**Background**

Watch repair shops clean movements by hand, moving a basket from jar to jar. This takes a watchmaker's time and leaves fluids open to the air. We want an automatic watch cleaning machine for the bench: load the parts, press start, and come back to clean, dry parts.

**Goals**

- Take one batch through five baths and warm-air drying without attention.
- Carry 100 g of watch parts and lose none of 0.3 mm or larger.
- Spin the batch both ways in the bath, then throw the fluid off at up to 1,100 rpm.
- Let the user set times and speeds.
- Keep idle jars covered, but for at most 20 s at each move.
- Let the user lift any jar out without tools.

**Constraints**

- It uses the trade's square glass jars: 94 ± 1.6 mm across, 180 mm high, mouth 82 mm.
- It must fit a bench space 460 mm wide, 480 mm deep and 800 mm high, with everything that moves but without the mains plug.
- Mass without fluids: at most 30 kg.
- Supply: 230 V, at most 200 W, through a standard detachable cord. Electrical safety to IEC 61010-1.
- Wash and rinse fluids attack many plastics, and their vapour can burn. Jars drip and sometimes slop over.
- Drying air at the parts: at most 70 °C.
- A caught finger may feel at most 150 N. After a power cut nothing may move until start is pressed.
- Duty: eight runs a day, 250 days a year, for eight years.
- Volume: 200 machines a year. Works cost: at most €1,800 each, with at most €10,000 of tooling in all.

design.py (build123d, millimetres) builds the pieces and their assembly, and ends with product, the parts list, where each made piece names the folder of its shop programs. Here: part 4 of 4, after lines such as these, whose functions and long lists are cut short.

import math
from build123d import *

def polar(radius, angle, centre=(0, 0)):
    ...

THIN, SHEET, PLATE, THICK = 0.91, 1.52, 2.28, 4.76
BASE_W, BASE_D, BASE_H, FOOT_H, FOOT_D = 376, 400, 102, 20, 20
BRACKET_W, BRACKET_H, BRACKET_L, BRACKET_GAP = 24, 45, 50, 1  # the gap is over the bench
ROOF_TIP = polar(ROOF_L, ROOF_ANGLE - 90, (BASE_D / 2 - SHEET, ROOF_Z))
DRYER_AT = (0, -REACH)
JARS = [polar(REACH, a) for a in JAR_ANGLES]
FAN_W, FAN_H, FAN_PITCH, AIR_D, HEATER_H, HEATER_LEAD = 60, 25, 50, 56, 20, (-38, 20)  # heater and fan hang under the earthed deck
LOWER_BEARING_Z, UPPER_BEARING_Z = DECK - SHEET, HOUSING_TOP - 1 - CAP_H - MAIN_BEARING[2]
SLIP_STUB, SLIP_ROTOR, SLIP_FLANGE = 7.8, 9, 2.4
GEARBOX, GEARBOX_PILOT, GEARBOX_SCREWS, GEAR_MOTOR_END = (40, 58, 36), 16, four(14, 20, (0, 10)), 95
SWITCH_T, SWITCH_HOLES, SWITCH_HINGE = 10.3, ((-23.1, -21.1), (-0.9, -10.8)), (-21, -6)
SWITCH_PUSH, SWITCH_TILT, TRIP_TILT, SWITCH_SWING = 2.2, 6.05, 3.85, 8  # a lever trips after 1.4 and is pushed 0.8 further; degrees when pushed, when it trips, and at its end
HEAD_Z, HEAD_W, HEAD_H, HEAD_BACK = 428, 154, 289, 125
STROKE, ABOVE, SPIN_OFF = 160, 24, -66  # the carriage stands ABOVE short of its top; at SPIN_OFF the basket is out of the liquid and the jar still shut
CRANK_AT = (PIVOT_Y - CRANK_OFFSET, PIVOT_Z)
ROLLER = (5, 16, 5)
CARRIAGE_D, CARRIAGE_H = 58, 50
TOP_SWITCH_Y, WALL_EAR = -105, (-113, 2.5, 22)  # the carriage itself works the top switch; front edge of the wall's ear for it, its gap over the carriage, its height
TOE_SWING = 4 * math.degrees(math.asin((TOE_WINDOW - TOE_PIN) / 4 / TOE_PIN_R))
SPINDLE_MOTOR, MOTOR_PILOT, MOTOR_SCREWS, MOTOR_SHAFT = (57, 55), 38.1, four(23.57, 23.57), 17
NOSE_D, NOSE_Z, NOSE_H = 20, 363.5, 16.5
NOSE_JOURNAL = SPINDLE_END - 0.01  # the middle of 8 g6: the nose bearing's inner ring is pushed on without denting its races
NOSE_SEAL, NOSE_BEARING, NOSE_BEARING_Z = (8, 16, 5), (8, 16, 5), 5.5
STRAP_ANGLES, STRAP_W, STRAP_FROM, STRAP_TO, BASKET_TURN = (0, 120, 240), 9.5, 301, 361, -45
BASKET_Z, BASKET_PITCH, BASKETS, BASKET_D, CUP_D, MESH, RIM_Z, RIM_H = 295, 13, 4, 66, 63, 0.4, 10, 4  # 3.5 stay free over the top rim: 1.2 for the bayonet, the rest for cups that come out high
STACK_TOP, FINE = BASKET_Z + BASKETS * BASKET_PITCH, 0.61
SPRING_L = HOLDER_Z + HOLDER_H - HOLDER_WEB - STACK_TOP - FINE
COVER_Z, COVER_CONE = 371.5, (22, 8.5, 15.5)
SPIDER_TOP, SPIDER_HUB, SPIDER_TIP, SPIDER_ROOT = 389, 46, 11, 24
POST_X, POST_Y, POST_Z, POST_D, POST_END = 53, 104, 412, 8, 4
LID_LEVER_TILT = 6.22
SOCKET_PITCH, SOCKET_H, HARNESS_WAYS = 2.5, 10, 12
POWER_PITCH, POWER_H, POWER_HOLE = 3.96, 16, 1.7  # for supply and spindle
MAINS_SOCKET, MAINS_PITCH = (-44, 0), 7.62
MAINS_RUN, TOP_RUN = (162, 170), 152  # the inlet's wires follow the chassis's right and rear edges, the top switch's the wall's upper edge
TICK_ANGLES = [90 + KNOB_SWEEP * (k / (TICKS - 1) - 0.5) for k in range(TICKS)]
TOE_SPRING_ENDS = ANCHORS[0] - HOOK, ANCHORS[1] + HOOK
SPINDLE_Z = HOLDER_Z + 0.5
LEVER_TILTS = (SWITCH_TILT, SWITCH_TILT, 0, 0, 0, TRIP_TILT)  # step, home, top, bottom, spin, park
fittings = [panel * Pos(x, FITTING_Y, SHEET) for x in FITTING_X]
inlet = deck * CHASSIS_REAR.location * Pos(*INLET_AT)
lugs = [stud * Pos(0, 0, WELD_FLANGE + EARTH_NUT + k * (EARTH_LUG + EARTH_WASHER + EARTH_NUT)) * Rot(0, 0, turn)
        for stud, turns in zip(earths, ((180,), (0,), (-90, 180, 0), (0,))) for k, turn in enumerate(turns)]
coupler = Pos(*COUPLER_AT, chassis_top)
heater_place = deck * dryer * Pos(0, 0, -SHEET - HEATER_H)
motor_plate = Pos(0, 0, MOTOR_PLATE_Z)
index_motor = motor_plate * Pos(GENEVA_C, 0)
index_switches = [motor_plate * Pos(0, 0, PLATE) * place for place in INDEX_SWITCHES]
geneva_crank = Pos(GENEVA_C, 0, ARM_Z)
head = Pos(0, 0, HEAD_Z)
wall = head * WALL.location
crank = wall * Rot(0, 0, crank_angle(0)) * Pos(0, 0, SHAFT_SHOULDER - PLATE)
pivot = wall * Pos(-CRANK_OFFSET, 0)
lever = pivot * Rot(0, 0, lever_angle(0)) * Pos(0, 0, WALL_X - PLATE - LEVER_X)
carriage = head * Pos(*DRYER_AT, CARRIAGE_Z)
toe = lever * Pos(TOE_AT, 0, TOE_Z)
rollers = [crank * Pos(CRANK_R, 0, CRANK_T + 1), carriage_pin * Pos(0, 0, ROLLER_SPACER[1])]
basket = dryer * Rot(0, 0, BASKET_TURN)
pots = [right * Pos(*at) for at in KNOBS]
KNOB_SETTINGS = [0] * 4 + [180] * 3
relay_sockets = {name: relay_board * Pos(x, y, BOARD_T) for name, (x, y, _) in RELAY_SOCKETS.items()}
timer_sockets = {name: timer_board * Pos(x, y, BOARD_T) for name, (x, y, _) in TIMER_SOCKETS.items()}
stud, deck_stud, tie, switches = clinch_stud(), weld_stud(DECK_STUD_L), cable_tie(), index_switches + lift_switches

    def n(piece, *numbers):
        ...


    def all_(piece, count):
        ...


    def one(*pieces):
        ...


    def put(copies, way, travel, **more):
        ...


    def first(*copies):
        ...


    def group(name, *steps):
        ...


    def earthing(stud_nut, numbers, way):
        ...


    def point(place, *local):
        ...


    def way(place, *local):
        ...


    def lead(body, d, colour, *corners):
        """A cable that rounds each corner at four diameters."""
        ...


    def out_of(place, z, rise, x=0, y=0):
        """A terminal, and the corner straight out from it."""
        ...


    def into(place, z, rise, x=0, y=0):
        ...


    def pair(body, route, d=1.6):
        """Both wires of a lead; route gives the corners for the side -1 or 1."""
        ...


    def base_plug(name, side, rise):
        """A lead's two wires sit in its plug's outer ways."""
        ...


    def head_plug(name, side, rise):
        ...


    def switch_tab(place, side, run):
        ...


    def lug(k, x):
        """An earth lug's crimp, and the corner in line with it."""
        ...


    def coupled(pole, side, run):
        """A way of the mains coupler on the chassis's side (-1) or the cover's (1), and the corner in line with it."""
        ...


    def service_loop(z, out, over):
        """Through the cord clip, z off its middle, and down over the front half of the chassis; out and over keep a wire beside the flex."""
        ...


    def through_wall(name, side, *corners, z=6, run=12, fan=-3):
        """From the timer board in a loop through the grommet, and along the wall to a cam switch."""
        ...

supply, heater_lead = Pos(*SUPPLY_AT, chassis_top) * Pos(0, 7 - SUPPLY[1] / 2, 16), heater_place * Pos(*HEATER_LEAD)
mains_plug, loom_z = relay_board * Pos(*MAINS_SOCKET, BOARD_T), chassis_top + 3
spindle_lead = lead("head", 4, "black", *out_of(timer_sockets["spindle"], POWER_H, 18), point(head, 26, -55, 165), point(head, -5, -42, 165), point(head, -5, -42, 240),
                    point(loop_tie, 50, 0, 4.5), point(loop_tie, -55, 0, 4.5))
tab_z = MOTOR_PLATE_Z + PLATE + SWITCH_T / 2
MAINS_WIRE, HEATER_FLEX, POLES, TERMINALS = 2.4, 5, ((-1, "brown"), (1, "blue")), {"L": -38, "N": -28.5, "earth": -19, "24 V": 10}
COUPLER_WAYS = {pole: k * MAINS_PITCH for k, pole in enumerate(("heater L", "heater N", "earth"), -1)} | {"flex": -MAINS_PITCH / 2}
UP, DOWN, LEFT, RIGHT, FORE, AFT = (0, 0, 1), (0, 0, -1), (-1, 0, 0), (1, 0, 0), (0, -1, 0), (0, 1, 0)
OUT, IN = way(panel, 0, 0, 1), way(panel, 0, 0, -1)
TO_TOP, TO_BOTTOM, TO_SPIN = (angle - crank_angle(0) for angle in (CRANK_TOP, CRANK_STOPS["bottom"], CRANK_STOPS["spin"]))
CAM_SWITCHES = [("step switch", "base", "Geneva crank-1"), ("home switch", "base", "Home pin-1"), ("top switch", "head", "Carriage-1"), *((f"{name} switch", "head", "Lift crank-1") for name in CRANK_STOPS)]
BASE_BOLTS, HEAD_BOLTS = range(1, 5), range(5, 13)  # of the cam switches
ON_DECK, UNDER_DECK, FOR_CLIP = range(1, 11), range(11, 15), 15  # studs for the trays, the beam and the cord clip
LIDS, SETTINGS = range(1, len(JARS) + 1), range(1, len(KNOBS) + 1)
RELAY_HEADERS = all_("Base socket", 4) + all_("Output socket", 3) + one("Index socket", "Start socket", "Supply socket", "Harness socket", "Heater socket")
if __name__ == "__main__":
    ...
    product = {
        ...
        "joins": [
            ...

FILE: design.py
            *([c, "Chassis-1", "press"] for c in all_("Foot nut", 4) + all_("Board standoff", 4) + all_("Panel nut", 4) + all_("Coupler nut", 2)), *(["Chassis-1", c, "weld"] for c in all_("Earth stud", 2)),
            *([c, "Motor plate-1", "press"] for c in all_("Slip ring stud", 3)),
            *([c, "Head floor-1", "press"] for c in all_("Floor nut", 9) + all_("Wall stud", 3)),
            *([c, "Frame wall-1", "press"] for c in all_("Wall top nut", 2)),
            *([c, "Head top-1", "press"] for c in all_("Top nut", 6)),
            *([c, "Chassis-1", "glue"] for c in all_("Chassis tie", 7)), *([c, "Frame wall-1", "glue"] for c in all_("Wall tie", 6)),
            *([f"Jar liner-{k}", f"Jar tray-{k}", "rests"] for k in LIDS), *([f"Jar-{k}", f"Jar liner-{k}", "rests"] for k in LIDS),
            ["Panel earth stud-1", "Control panel-1", "weld"], ["Dryer ring-1", "Dryer tube-1", "weld"], ["Run lamp-1", "Control panel-1", "snap"], ["Main switch-1", "Control panel-1", "snap"],
            *([c, "Relay board-1", "solder"] for c in RELAY_HEADERS),
            *([c, "Timer board-1", "solder"] for c in all_("Head socket", 5) + ["Harness socket-2", "Spindle socket-1"] + n("Potentiometer", *SETTINGS)),
            # Bearing rings are push fits, set with retaining compound but for the lower column bearing's outer ring and the nose bearing's inner ring, which float
            *([c, "Column housing-1", "press"] for c in all_("Column bearing outer", 2)),
            *([c, "Column-1", "press"] for c in ("Column foot-1", "Column pin-1", "Column bearing inner-2", "Column plug-2")),
            *([c, "Column foot-1", "press"] for c in one("Column pin", "Column bearing inner", "Column plug")),  # the pin's hole is reamed through both once the foot is in
            ["Slip ring rotor-1", "Column plug-1", "press"], ["Home pin-1", "Geneva wheel-1", "press"], ["Geneva pin-1", "Geneva crank-1", "press"],
            ["Quill wiper-1", "Head floor-1", "snap"], ["Nameplate-1", "Hood-1", "glue"],
            *([c, "Carriage-1", "press"] for c in all_("Guide bush", 4) + one("Quill", "Top bearing outer")),
            *([c, "Lift lever-1", "press"] for c in ("Guide bush-5", "Toe pin-1", "Anchor pin-1")), *([c, "Lift toe-1", "press"] for c in one("Toe bearing outer", "Toe anchor pin")),
            ["Nose seal-1", "Quill nose-1", "press"], ["Nose bearing outer-1", "Quill nose-1", "press"], ["Nose bearing inner-1", "Spindle-1", "press"], ["Top bearing inner-1", "Spindle-1", "press"],
            *([c, "Basket holder-1", "press"] for c in all_("Bayonet pin", 3)), ["Basket spring-1", "Basket holder-1", "snap"],
            *([f"Basket strap-{k}", c, "weld"] for k in (1, 2, 3) for c in one("Basket ring", "Basket hoop")),  # TIG, along both edges
            *([f"Basket strap-{k}", f"Bayonet pin-{k}", "snap"] for k in (1, 2, 3)),  # a bayonet, whose notch the basket's spring keeps on the pin
            *([f"Basket rim-{k}", f"Mesh cup-{k}", "weld"] for k in range(1, BASKETS + 1)), ["Cover gauze-1", "Basket cover-1", "weld"],  # resistance spots
            ["Basket rim-1", "Basket ring-1", "rests"], *([c, f"Basket rim-{k}", "rests"] for k, c in enumerate(n("Mesh cup", 2, 3, 4) + one("Basket cover"), 1)),
            *([f"Lid gasket-{k}", f"Lid-{k}", "glue"] for k in LIDS), ["Lid gasket-6", "Cover disc-1", "glue"],
            *([f"Knob-{k}", f"Potentiometer shaft-{k}", "press"] for k in SETTINGS),
        ],
        "joints": [
            {"name": "index drive", "type": "hinge", "on": "base", "moves": "index crank", "at": point(geneva_crank, 0, 0, 0), "axis": DOWN, "after": {"lift drive": TO_TOP}},
            {"name": "index", "type": "hinge", "on": "base", "moves": "head", "at": [0, 0, UPPER_BEARING_Z], "axis": UP},
            {"name": "lift drive", "type": "hinge", "on": "head", "moves": "lift crank", "at": point(crank, 0, 0, 0), "axis": LEFT},
            {"name": "crank roller", "type": "hinge", "on": "lift crank", "moves": "crank roller", "at": point(rollers[0], 0, 0, ROLLER[2] / 2), "axis": LEFT},
            {"name": "lift lever", "type": "hinge", "on": "head", "moves": "lift lever", "at": point(lever, 0, 0, 0), "axis": LEFT},
            {"name": "toe", "type": "hinge", "on": "lift lever", "moves": "toe", "at": point(toe, 0, 0, THICK / 2), "axis": RIGHT, "range": [0, TOE_SWING]},
            {"name": "lift", "type": "slide", "on": "head", "moves": "carriage", "at": point(carriage, 0, 0, 0), "axis": UP, "range": [ABOVE - STROKE - 0.1, ABOVE + 0.1]},
            {"name": "carriage roller", "type": "hinge", "on": "carriage", "moves": "carriage roller", "at": point(rollers[1], 0, 0, ROLLER[2] / 2), "axis": LEFT},
            {"name": "spindle", "type": "hinge", "on": "carriage", "moves": "basket", "at": [*DRYER_AT, NOSE_Z], "axis": UP},
            {"name": "cover", "type": "slide", "on": "carriage", "moves": "cover", "at": [*DRYER_AT, COVER_Z], "axis": UP, "range": [0, 85]},
            {"name": "lid lever", "type": "hinge", "on": "head", "moves": "lid lever", "at": [0, POST_Y, POST_Z], "axis": LEFT, "range": [-1.65, 7]},
            {"name": "spider", "type": "slide", "on": "head", "moves": "spider", "at": [0, 0, SPIDER_TOP], "axis": UP, "range": [0, 12]},
            *({"name": f"lid {k}", "type": "slide", "on": "spider", "moves": f"lid {k}", "at": [*p, SPIDER_TOP], "axis": UP, "range": [-1, 55 if abs(p[0]) > HEAD_W / 2 else 25]}
              for k, p in zip(LIDS, JARS)),
            *({"name": f"knob {k}", "type": "hinge", "on": "head", "moves": f"knob {k}", "at": point(pot, 0, 0, 0), "axis": RIGHT,
               "range": [TICK_ANGLES[0] - turn, TICK_ANGLES[-1] - turn], "holds_by": [f"Potentiometer shaft-{k}", f"Potentiometer-{k}"]} for k, pot, turn in zip(SETTINGS, pots, KNOB_SETTINGS)),
            *({"name": name, "type": "hinge", "on": body, "moves": name, "at": point(place, *SWITCH_HINGE, SWITCH_T / 2), "axis": way(place, 0, 0, 1), "range": [tilt - SWITCH_SWING, tilt]}
              for (name, body, _), place, tilt in zip(CAM_SWITCHES, switches, LEVER_TILTS)),
            {"name": "main switch", "type": "hinge", "on": "base", "moves": "rocker", "at": point(fittings[5], 0, 0, -2), "axis": RIGHT, "range": [0, 20], "holds_by": ["Rocker-1", "Main switch-1"]},
            {"name": "start", "type": "slide", "on": "base", "moves": "start button", "at": point(fittings[4], 0, 0, 0), "axis": IN, "range": [0, 2], "holds_by": ["Start button-1", "Start switch-1"]},
            *({"name": name, "type": "slide", "on": "base", "moves": f"{name} button", "at": point(fittings[k - 1], 0, 0, 0), "axis": IN, "range": [0, 2], "holds_by": [f"Panel button-{k}", f"Panel switch-{k}"]}
              for k, name in enumerate(("heat", "hold"), 1)),
        ],
        "stops": [{"joint": "toe", "at": angle, "between": ["Lift toe-1", "Toe pin-1"]} for angle in (0, TOE_SWING)],
        "loops": [{"between": ["lift lever", "crank roller"], "type": "slot", "at": point(rollers[0], 0, 0, ROLLER[2] / 2), "axis": LEFT, "along": way(lever, 1, 0, 0)}],
        "followers": [
            {"joint": "index", "between": ["Geneva wheel-1", "Geneva pin-1"], "pushed": True},
            {"joint": "lift", "between": ["Roller outer-2", "Lift toe-1"], "toward": -1},
            {"joint": "cover", "between": ["Lid gasket-6", "Dryer tube-1", *n("Jar", *LIDS)], "toward": -1},
            {"joint": "lid lever", "between": ["Lid lever-1", "Cover disc-1"], "toward": -1},
            {"joint": "spider", "between": ["Lift stud-2", "Lid lever-1"], "toward": -1},
            *({"joint": f"lid {k}", "between": [f"Lid gasket-{k}", *n("Jar", *LIDS)], "toward": -1} for k in LIDS),
            *({"joint": name, "between": [f"Switch lever-{k}", cam], "toward": 1} for k, (name, _, cam) in enumerate(CAM_SWITCHES, 1)),
        ],
        "springs": [{"copy": "Basket spring-1", "from": ["basket", [*DRYER_AT, STACK_TOP + FINE]], "to": ["basket", [*DRYER_AT, STACK_TOP + FINE + SPRING_L]]},
                    {"copy": "Toe spring-1", "from": ["lift lever", point(lever, *TOE_SPRING_ENDS[0])], "to": ["toe", point(lever, *TOE_SPRING_ENDS[1])]}],
        "drives": [  # the gear motors hold by their self-locking worms
            {"joint": "index drive", "by": ["Index motor-1", "Index motor shaft-1"], "rated": 0.8, "peak": 1.2, "speed": 36, "brake": True},  # the clutch slips at 9 N on the basket at mid-step
            {"joint": "lift drive", "by": ["Lift motor-1", "Lift motor shaft-1"], "rated": 3, "peak": 3.5, "speed": 36, "brake": True},  # the clutch's torque; the carriage asks 2.4 N m at most
            {"joint": "spindle", "by": ["Spindle motor-1", "Spindle motor shaft-1"], "rated": 0.11, "peak": 0.3, "speed": 6600},
        ],
        "tools": [{"on": "Basket holder-1", "at": [*DRYER_AT, (BASKET_Z + STACK_TOP) / 2], "payload_kg": 0.1}],
        # Electrics
        # 230 V, 1.2 A: fused inlet - two-pole main switch, which stops everything - power supply, and by relay K3 and the mains coupler the heater with its thermostat and thermal fuse.
        #   Inlet and switch are both on the chassis, and the wires between them are tied to its floor. The inlet's earth has a stud of its own beside it.
        #   From the chassis's front stud, earth goes on to the power supply, to the panel's stud and through the coupler to the cover's stud.
        #   No mains voltage comes above the earthed deck. All relays are sealed.
        # 24 V, 4.5 A: power supply - 10 A plug - fuse T4A on the relay board. The start button latches K1, which gives the run rail; the timer board lets it go once the lift is parked.
        #   The fan (0.1 A) hangs on the run rail, and flushes the base with fresh air through the whole cycle, long before the heater comes on.
        #   K2 runs the index motor (0.15 A, 0.5 A stalled, resettable fuse 0.25 A) until the controller reads the step switch; the home switch marks the dryer.
        #   K2's coil returns through the top switch, which the carriage itself closes in the last 0.8 mm of its rise: the head cannot turn unless the basket is 5 mm over the jars.
        #   The lift relay's coil returns through the step switch: the lift cannot run unless the Geneva is locked at a station. Both hold whatever the controller does.
        #   The heat switch allows K3, the hold switch stops the timer; the two lamps show heat and run. Each has a keyed plug of its own on the relay board.
        #   There the switches' plugs have two ways, the lamps' and the fan's three, the index motor's four and the start button's five, so that no contact fits a load's socket.
        # Slip ring, twelve ways: run rail and 0 V on three ways each (6 A), then hold, index, dry, step, home and pause; the harness goes up the column, and gets its plug's shell at the top.
        # 5 V, 30 mA: regulator on the timer board, for its controller and the seven potentiometers. That board's relay runs the lift motor (0.8 A, 2.5 A stalled, resettable fuse 1 A)
        #   to the top, bottom, spin or park switch. The spindle motor (1.5 A, 4.1 A peak) has its own driver, and takes 24 V, 0 V, speed, direction and enable through a 10 A plug and a free loop.
        #   It stands while the lift runs, so the run rail's peak is 4.3 A. A carriage that is held up or held down never reaches its switch, and the controller then ends the cycle.
        # The chassis is wired on the bench. Every lead from the cover ends in a plug, which is put in while the chassis stands 200 mm out; the knob plate's loops let it come out 100 mm.
        # The heater's sheathed flex and the cover's earth wire hang from the cord clip in a loop that is too short to reach the chassis's rear edge, in or out.
        # The controller's program is no part of this design.
        "cables": [
            *(lead("base", MAINS_WIRE, colour, *out_of(inlet, 26, 12 - 2 * s, 7 * s, 3), point(inlet, 63, 3, 38 - 2 * s), (-40, MAINS_RUN[1] + 2 * s, loom_z), (MAINS_RUN[0] + 2 * s, MAINS_RUN[1] + 2 * s, loom_z),
                   (MAINS_RUN[0] + 2 * s, -85, loom_z), *into(fittings[5], -25, -25, 3.5 * s, 7)) for s, colour in POLES),

            *(lead("base", MAINS_WIRE, colour, *out_of(fittings[5], -25, -20, 3.5 * s, -7), (146 + 2 * s, -90, loom_z), (146 + 2 * s, 2 * s, loom_z), (-70, 2 * s, loom_z), point(supply, TERMINALS[pole], -30, 22),
                   *into(supply, 0, 22, TERMINALS[pole])) for (s, colour), pole in zip(POLES, "LN")),
            lead("base", MAINS_WIRE, "green", *out_of(inlet, 26, 20, 0, 7), point(lugs[5], -28, 0, 42), *lug(5, -28)[::-1]),
            lead("base", MAINS_WIRE, "green", *lug(0, -35), *service_loop(2.5, 4, 4.5), point(coupler, COUPLER_WAYS["earth"], 60, 17.5), *coupled("earth", 1, 12)[::-1]),
            lead("base", MAINS_WIRE, "green", *coupled("earth", -1, 12), *lug(2, -28)[::-1]),
            lead("base", MAINS_WIRE, "green", *lug(3, -37), (137, -90, loom_z), (137, 10, loom_z), (-70, 10, loom_z), point(supply, TERMINALS["earth"], -22, 22), *into(supply, 0, 22, TERMINALS["earth"])),
            lead("base", MAINS_WIRE, "green", *lug(4, -30), point(lugs[1], -44, 0, 36), *lug(1, -44)[::-1]),
            lead("base", MAINS_WIRE, "brown", *out_of(supply, 0, 34, TERMINALS["L"], 3), *into(mains_plug, 22, 20, 0, MAINS_PITCH / 2)),
            *(lead("base", MAINS_WIRE, colour, *start, (-45, -14 - 2 * s, loom_z), (52 - 2 * s, -14 - 2 * s, loom_z), (52 - 2 * s, -92 - 2 * s, loom_z + 4), *coupled(pole, -1, 21 + 2 * s)[::-1])
              for s, colour, pole, start in ((1, "blue", "heater N", [*out_of(supply, 0, 44, TERMINALS["N"], 3), (-120, -8, 83)]), (-1, "brown", "heater L", [*out_of(mains_plug, 22, 26, 0, -MAINS_PITCH / 2), (-140, -12, 79)]))),
            lead("base", HEATER_FLEX, "white", *out_of(heater_lead, -8, -26), (-12, -80, 66), *service_loop(-1.25, 0, 0), point(coupler, COUPLER_WAYS["flex"], 60, 13), *coupled("flex", 1, 10)[::-1]),
            *pair("base", lambda s: [*out_of(relay_sockets["supply"], POWER_H, 14, s * POWER_PITCH / 2), *into(supply, 0, 22, TERMINALS["24 V"] + 9.5 * s)], 2),
            *pair("base", lambda s: [*base_plug("index motor", s, 20), (25 + s, -50 + s, 36), (25 + s, 175 - s, 40), *(point(index_motor, 8 * s, y, -GEARBOX[2] / 2) for y in (175, GEAR_MOTOR_END))], 2),
            *pair("base", lambda s: [*base_plug("step switch", s, 27), (155, -65 + s, 68), (155, 66 - s, 68), (155, 66 - s, tab_z), *switch_tab(index_switches[0], s, 40)]),
            *pair("base", lambda s: [*base_plug("home switch", s, 32), (-106 + s, 85 - s, 73), (-88 - s, 85 - s, 73), (-88 - s, -28 + s, 73), (-88 - s, -28 + s, tab_z), *switch_tab(index_switches[1], s, 20 - s)]),
            *pair("base", lambda s: [*base_plug("fan", s, 22), (-62 + s, -30 - s, 63), (-44 - s, -30 - s, 63), (-55, -140 + s, 66), *(point(heater_place, x, s - 10, -12) for x in (-55, -FAN_W / 2))]),
            *(wire for k, name in enumerate(("heat switch", "hold switch", "heat lamp", "run lamp", "start"))
              for wire in pair("base", lambda s: [*base_plug(name, s, 12 + 2 * k), *into(fittings[k], -25 if k == 3 else -28, -14, 2.5 * s)])),
            lead("base", 5.5, "grey", *out_of(relay_sockets["slip ring"], SOCKET_H, 28), (-48, 20, 62), (-48, 105, 30), (0, 105, 30), *into(motor_plate, -34, -24)),
            lead("head", 5.5, "grey", point(motor_plate, 0, 0, SLIP_ROTOR), point(head, 0, 0, 50), point(head, 24, 60, 50), point(head, 24, 60, 120), *into(timer_sockets["slip ring"], SOCKET_H, 26)),
            *pair("head", lambda s: [*head_plug("lift motor", s, 40), point(head, 10 + s, 50 + s, 245), point(head, -18 - s, 50 + s, 245),
                                     *(point(wall, 8 * s, v, -PLATE - GEARBOX[2] / 2) for v in (128, GEAR_MOTOR_END))], 2),
            *pair("head", lambda s: through_wall("top", s, (-80, TOP_RUN), (CRANK_AT[0] - TOP_SWITCH_Y + 16.5, TOP_RUN), run=8.5, fan=1)),
            *pair("head", lambda s: through_wall("bottom", s, (-64, 0), (-64, -88), (13, -88))),
            *pair("head", lambda s: through_wall("spin", s, (-55, 84), (36, 84), (62, 60))),
            *pair("head", lambda s: through_wall("park", s, (-50, 84), (-4, 84), z=3.2, run=11)),
            {**spindle_lead, "through": spindle_lead["through"] + [
                ["head", point(head, -16, -72, 110), [0.85, -0.53, 0]], ["carriage", point(carriage, 0, 48, CARRIAGE_H + 25), UP],
                ["carriage", point(carriage, 0, SPINDLE_MOTOR[0] / 2 + 2, CARRIAGE_H + SPINDLE_MOTOR[1] - 10), FORE]]},
        ],
        # Set screws, the lid rods, the quill's nose and the screws of motors, hubs, switches, rollers, pivot, rods, posts and spider go in with medium thread locker.
        # The column housing is bedded on solvent-proof sealant. Each cam switch is set to click where its crank should stop, the top switch 0.8 mm before the carriage's top.
        # With the Geneva locked at home, the head's floor is turned in its slots until a bar through the wiper stands in the dryer's middle; each tray is then set under that bar.
        # Each rod knob is screwed down to 3 mm above the spider, so that its lid lies on the jar by its own weight.
        "order": [
            first("Base cover-1"),
            put("Air collar-1", UP, 20), put(n("Deck stud", *ON_DECK), UP, 15), put(n("Deck stud", *UNDER_DECK, FOR_CLIP) + one("Cover earth stud"), DOWN, 15),
            put(all_("Fan nut", 4), UP, 15), put(all_("Plinth standoff", 4), DOWN, 40),
            put(n("Bracket nut", 1, 2), LEFT, 10), put(n("Bracket nut", 3, 4), RIGHT, 10),
            group("beam", first("Beam-1"), put(all_("Motor standoff", 4), UP, 40)), {"put": ["@beam"], "path": [[0, 0, -12], [0, -290, 0]]},
            put("Cord clip-1", DOWN, 25), put(n("Deck washer", *UNDER_DECK, FOR_CLIP), DOWN, 25), put(n("Deck nut", *UNDER_DECK, FOR_CLIP), DOWN, 25), *earthing(1, (1,), DOWN),
            put(all_("Jar tray", 5), UP, 30), put(n("Deck washer", *ON_DECK), UP, 35), put(n("Deck nut", *ON_DECK), UP, 35),
            put("Heater-1", DOWN, 110), put("Fan-1", DOWN, 110), put(all_("Fan screw", 4), DOWN, 60), put("Dryer plinth-1", UP, 40),
            group("dryer", first("Dryer tube-1"), put("Dryer ring-1", DOWN, 20)), put("@dryer", UP, 30), put(all_("Dryer screw", 4), UP, 140),
            group("housing", first("Column housing-1"), put(one("Column bearing outer", "Column bearing inner"), DOWN, 25)), put("@housing", UP, 40), put(all_("Housing screw", 4), DOWN, 30),
            group("column", first("Column-1"), put("Column foot-1", DOWN, 40), put("Column pin-1", FORE, 15), put("Column plug-1", DOWN, 15), put("Column plug-2", UP, 15), put("Circlip-1", UP, 220),
                  put(["Column bearing outer-2", "Column bearing inner-2"], UP, 210), put("Circlip-2", UP, 210)),
            put("@column", UP, 200), put("Bearing cap-1", UP, 190), put(all_("Cap screw", 3), UP, 30), put("Key-1", FORE, 15),
            group("wheel", first("Column hub-1"), put("Geneva wheel-1", DOWN, 30), put(all_("Wheel screw", 3), DOWN, 20), put("Home pin-1", DOWN, 20)), put("@wheel", DOWN, 110), put("Hub set screw-1", AFT, 8),
            group("index drive", first("Motor plate-1"), put(all_("Slip ring stud", 3), UP, 15),
                  put(one("Index motor", "Index motor shaft"), DOWN, 30), put(all_("Index motor screw", 4), UP, 15), put("Crank key-1", UP, 15),
                  group("geneva crank", first("Geneva crank-1"), put("Geneva pin-1", UP, 20)), put("@geneva crank", UP, 20), put("Crank set screw-1", LEFT, 35),
                  put(["Cam switch-1", "Switch lever-1"], RIGHT, 20), put(["Cam switch-2", "Switch lever-2"], UP, 20), put(n("Switch screw", *BASE_BOLTS), UP, 25),
                  put(n("Switch washer", *BASE_BOLTS), DOWN, 10), put(n("Switch nut", *BASE_BOLTS), DOWN, 10)),
            put("@index drive", DOWN, 100), put(all_("Motor plate washer", 4), DOWN, 20), put(all_("Motor plate screw", 4), DOWN, 20), put(one("Slip ring", "Slip ring rotor"), DOWN, 90),
            put(all_("Slip ring washer", 3), DOWN, 45), put(all_("Slip ring nut", 3), DOWN, 45),
            group("panel", first("Control panel-1"), put("Panel earth stud-1", IN, 15), *earthing(2, (2,), IN),
                  *(put([f"Panel switch-{k}", f"Panel button-{k}"], OUT, 35) for k in (1, 2)), put(one("Heat lamp", "Run lamp"), OUT, 35), put(one("Start switch", "Start button"), OUT, 35),
                  put("Switch gasket-1", OUT, 10), put(one("Main switch", "Rocker"), OUT, 35), put(all_("Fitting nut", 4), IN, 35)),
            group("relay board", first("Relay board-1"), put(RELAY_HEADERS, UP, 15)),
            group("chassis", first("Chassis-1"), put(all_("Foot nut", 4), UP, 10), put(all_("Board standoff", 4) + all_("Coupler nut", 2), DOWN, 15), put(all_("Panel nut", 4), IN, 10),
                  put(all_("Earth stud", 2), UP, 15), *earthing(3, (3, 4, 5), UP), *earthing(4, (6,), UP), put(all_("Chassis tie", 7) + one("Mains coupler"), UP, 15), put(all_("Coupler screw", 2), UP, 20),
                  put("Mains inlet-1", AFT, 40), put(all_("Inlet screw", 2), AFT, 15), put(all_("Inlet nut", 2), FORE, 25),
                  put("Power supply-1", UP, 20), put(all_("Supply washer", 2), DOWN, 15), put(all_("Supply screw", 2), DOWN, 15),
                  put("@relay board", UP, 20), put(all_("Relay board screw", 4), UP, 15), put("@panel", OUT, 40), put(all_("Panel screw", 4), OUT, 15)),
            put("@chassis", FORE, 400), put(all_("Foot", 4), DOWN, 20), put(all_("Foot screw", 4), DOWN, 30),
            put("Bench bracket-1", RIGHT, 20), put(n("Bracket screw", 1, 2), RIGHT, 15), put("Bench bracket-2", LEFT, 20), put(n("Bracket screw", 3, 4), LEFT, 15),
            put(all_("Jar liner", 5), UP, 35), put(all_("Jar", 5), UP, 40),
            *(group(f"lid {k}", first(f"Lid-{k}"), put(f"Lid gasket-{k}", DOWN, 10), put(f"Lid rod-{k}", UP, 20)) for k in LIDS),
            group("spider", first("Spider-1"), put("Guide tube-1", UP, 130), put(all_("Tube screw", 3), UP, 15), put(all_("Lift stud", 2) + one("Guide pin"), UP, 15), put(all_("Spider screw", 3), DOWN, 15),
                  *(put(f"@lid {k}", DOWN, 30) for k in LIDS), put(all_("Rod knob", 5), UP, 20)),
            put("@spider", UP, 200), put("Lid lever-1", way(Rot(LID_LEVER_TILT, 0, 0), 0, -1, 0), 260), put("Lever post-1", LEFT, 15), put("Lever post-2", RIGHT, 15), put("Key-2", FORE, 8),
            put("Column hub-2", UP, 40),
            group("floor", first("Head floor-1"), put(all_("Floor nut", 5), UP, 10), put(n("Floor nut", 6, 7), RIGHT, 10), put(n("Floor nut", 8, 9), LEFT, 10), put(all_("Wall stud", 3), DOWN, 15),
                  put("Quill wiper-1", UP, 15), put(all_("Guide rod", 2), UP, 15), put(n("Rod screw", 1, 2), DOWN, 20)),
            put("@floor", UP, 40), put(all_("Floor washer", 6), UP, 20), put(all_("Floor screw", 6), UP, 30), put("Hub set screw-2", AFT, 10), put(all_("Post screw", 2), UP, 25),
            group("wall", first("Frame wall-1"), put(all_("Wall top nut", 2), DOWN, 10), put("Wall tie-6", RIGHT, 10), put(all_("Wall tie", 5), LEFT, 10),
                  put("Grommet-1", LEFT, 10), put("Lever pivot-1", LEFT, 15), put("Pivot screw-1", RIGHT, 20),
                  *(put([f"Cam switch-{k}", f"Switch lever-{k}"], LEFT, 20) for k in (3, 4, 5, 6)), put(n("Switch screw", *HEAD_BOLTS), LEFT, 25),
                  put(n("Switch washer", *HEAD_BOLTS), RIGHT, 10), put(n("Switch nut", *HEAD_BOLTS), RIGHT, 10), put(one("Lift motor", "Lift motor shaft"), RIGHT, 25),
                  put(all_("Lift motor screw", 4), LEFT, 15), put("Crank key-2", LEFT, 15), put("Lift crank-1", LEFT, 20), put("Crank set screw-2", way(crank, -1, 0, 0), 15),
                  put("Roller washer-1", LEFT, 10), put(["Roller inner-1", "Roller outer-1"], LEFT, 10), put("Roller screw-1", LEFT, 20)),
            group("carriage", first("Carriage-1"), put(n("Guide bush", 1, 2), DOWN, 20), put(n("Guide bush", 3, 4), UP, 20), put("Quill-1", DOWN, 20), put(one("Top bearing outer", "Top bearing inner"), UP, 45),
                  put("Spindle-1", DOWN, 260)),
            put("@carriage", UP, 370), put("@wall", UP, 40), put(all_("Wall foot nut", 3), UP, 20),
            group("toe", first("Lift toe-1"), put(one("Toe bearing outer", "Toe bearing inner"), LEFT, 10), put("Toe anchor pin-1", LEFT, 10)),
            group("lever", first("Lift lever-1"), put("Guide bush-5", RIGHT, 20), put(one("Toe pin", "Anchor pin") + ["Roller washer-2"], LEFT, 15), put("@toe", LEFT, 15), put("Toe screw-1", LEFT, 15),
                  put("Toe spring-1", LEFT, 20)),
            put("@lever", LEFT, 30), put("Pivot clip-1", way(pivot, -1, 0, 0), 15),
            put("Roller spacer-1", LEFT, 20), put(["Roller inner-2", "Roller outer-2"], LEFT, 10), put("Carriage screw-1", LEFT, 25),
            group("cover", first("Cover disc-1"), put("Lid gasket-6", DOWN, 10)), {"put": ["@cover"], "path": [[0, 0, -40], [0, -150, 0]]},
            group("nose", first("Quill nose-1"), put(one("Nose bearing outer", "Nose bearing inner"), DOWN, 15), put("Nose seal-1", DOWN, 10)),
            {"put": ["@nose"], "path": [[0, 0, -40], [0, -100, 0]]},  # an anvil in the carriage's open well backs the spindle's upper end
            put("Coupling-1", UP, 40), put(one("Spindle motor", "Spindle motor shaft"), UP, 30), put(all_("Spindle motor screw", 4), UP, 65), put(all_("Coupling set screw", 2), FORE, 40),
            group("top", first("Head top-1"), put(n("Top nut", 1, 2), RIGHT, 10), put(n("Top nut", 3, 4), LEFT, 10), put(n("Top nut", 5, 6), FORE, 10)),
            put("@top", UP, 30), put(n("Rod screw", 3, 4) + all_("Wall screw", 2), UP, 20),
            group("holder", first("Basket holder-1"), *(put(f"Bayonet pin-{k + 1}", way(basket, *polar(1, a), 0), 15) for k, a in enumerate(STRAP_ANGLES))),
            {"put": ["@holder"], "path": [[0, 0, -20], [0, -100, 0]]}, put("Holder set screw-1", FORE, 40), put("Basket spring-1", DOWN, 15),
            *(group(f"tray {k}", first(f"Mesh cup-{k}"), *(put(c, UP, 20) for c in one("Basket divider", "Cross divider") if k == 2), put(f"Basket rim-{k}", UP, 10)) for k in range(1, BASKETS + 1)),
            group("basket cover", first("Basket cover-1"), put("Cover gauze-1", DOWN, 10)),
            group("basket", first("Basket ring-1"), *(put(f"Basket strap-{k + 1}", way(basket, *polar(1, a), 0), 10) for k, a in enumerate(STRAP_ANGLES)), put("Basket hoop-1", UP, 20),
                  put("@tray 1", UP, 70), put("@tray 2", UP, 60), put("@tray 3", UP, 50), put("@tray 4", UP, 40), put("@basket cover", UP, 20)),
            {"put": ["@basket"], "turn": {"at": [*DRYER_AT, 0], "axis": UP, "angle": 14}, "path": [[0, 0, -14], [0, -120, 0]]},
            put("Head back-1", AFT, 30), put(n("Hood screw", 4, 5), DOWN, 8), put("Hood-1", RIGHT, 170), put("Nameplate-1", FORE, 10), put(n("Hood screw", 1, 2, 3), DOWN, 10), put(n("Hood screw", 6, 7), AFT, 15),
            group("timer board", first("Timer board-1"), put(all_("Head socket", 5) + ["Harness socket-2", "Spindle socket-1"], LEFT, 15),
                  *(put([f"Potentiometer-{k}", f"Potentiometer shaft-{k}"], RIGHT, 15) for k in SETTINGS), put(all_("Board spacer", 4), RIGHT, 15), put(n("Timer board screw", 5, 6, 7, 8), LEFT, 15)),
            group("knob plate", first("Knob plate-1"), put("@timer board", LEFT, 30), put(all_("Timer board screw", 4), RIGHT, 15), put(n("Potentiometer nut", *SETTINGS), RIGHT, 25),
                  *(put([f"Knob-{k}", f"Knob cap-{k}"], RIGHT, 25) for k in SETTINGS)),
            put("@knob plate", RIGHT, 50), put("Side plate-1", LEFT, 20), put(all_("Side screw", 4), LEFT, 15), put(n("Side screw", 5, 6, 7, 8), RIGHT, 15),
        ],
        "show": [
            {"move": {"lift drive": TO_TOP}, "seconds": 0.8},  # the basket rises and lifts the lids
            {"move": {"index drive": 360}, "seconds": 1.6, "steady": True},  # on to the first jar
            {"move": {"lift drive": TO_BOTTOM}, "seconds": 1.2},
            {"move": {"spindle": 720}, "seconds": 0.8}, {"move": {"spindle": 0}, "seconds": 0.8},  # wash, to and fro
            {"move": {"lift drive": TO_SPIN}, "seconds": 0.8},
            {"move": {"spindle": 1440}, "seconds": 0.8, "steady": True},  # spin off
            {"move": {"lift drive": TO_TOP + 360}, "seconds": 1},
            {"move": {"index drive": 720}, "seconds": 1.4, "steady": True},
        ],
        "tolerances": {"Spindle": {"features": [{"at": [NOSE_JOURNAL / 2, 0, NOSE_Z + NOSE_BEARING_Z + NOSE_BEARING[2] / 2 - SPINDLE_Z], "size": "js6"}]}},
        "spec": {"grams": 22000, "size": [BASE_W + 2 * BRACKET_W, round(BASE_D / 2 + ROOF_TIP[0]), HEAD_Z + HEAD_H], "volts": 230, "watts": 200, "hot": {"Heater-1": 120}},
    }
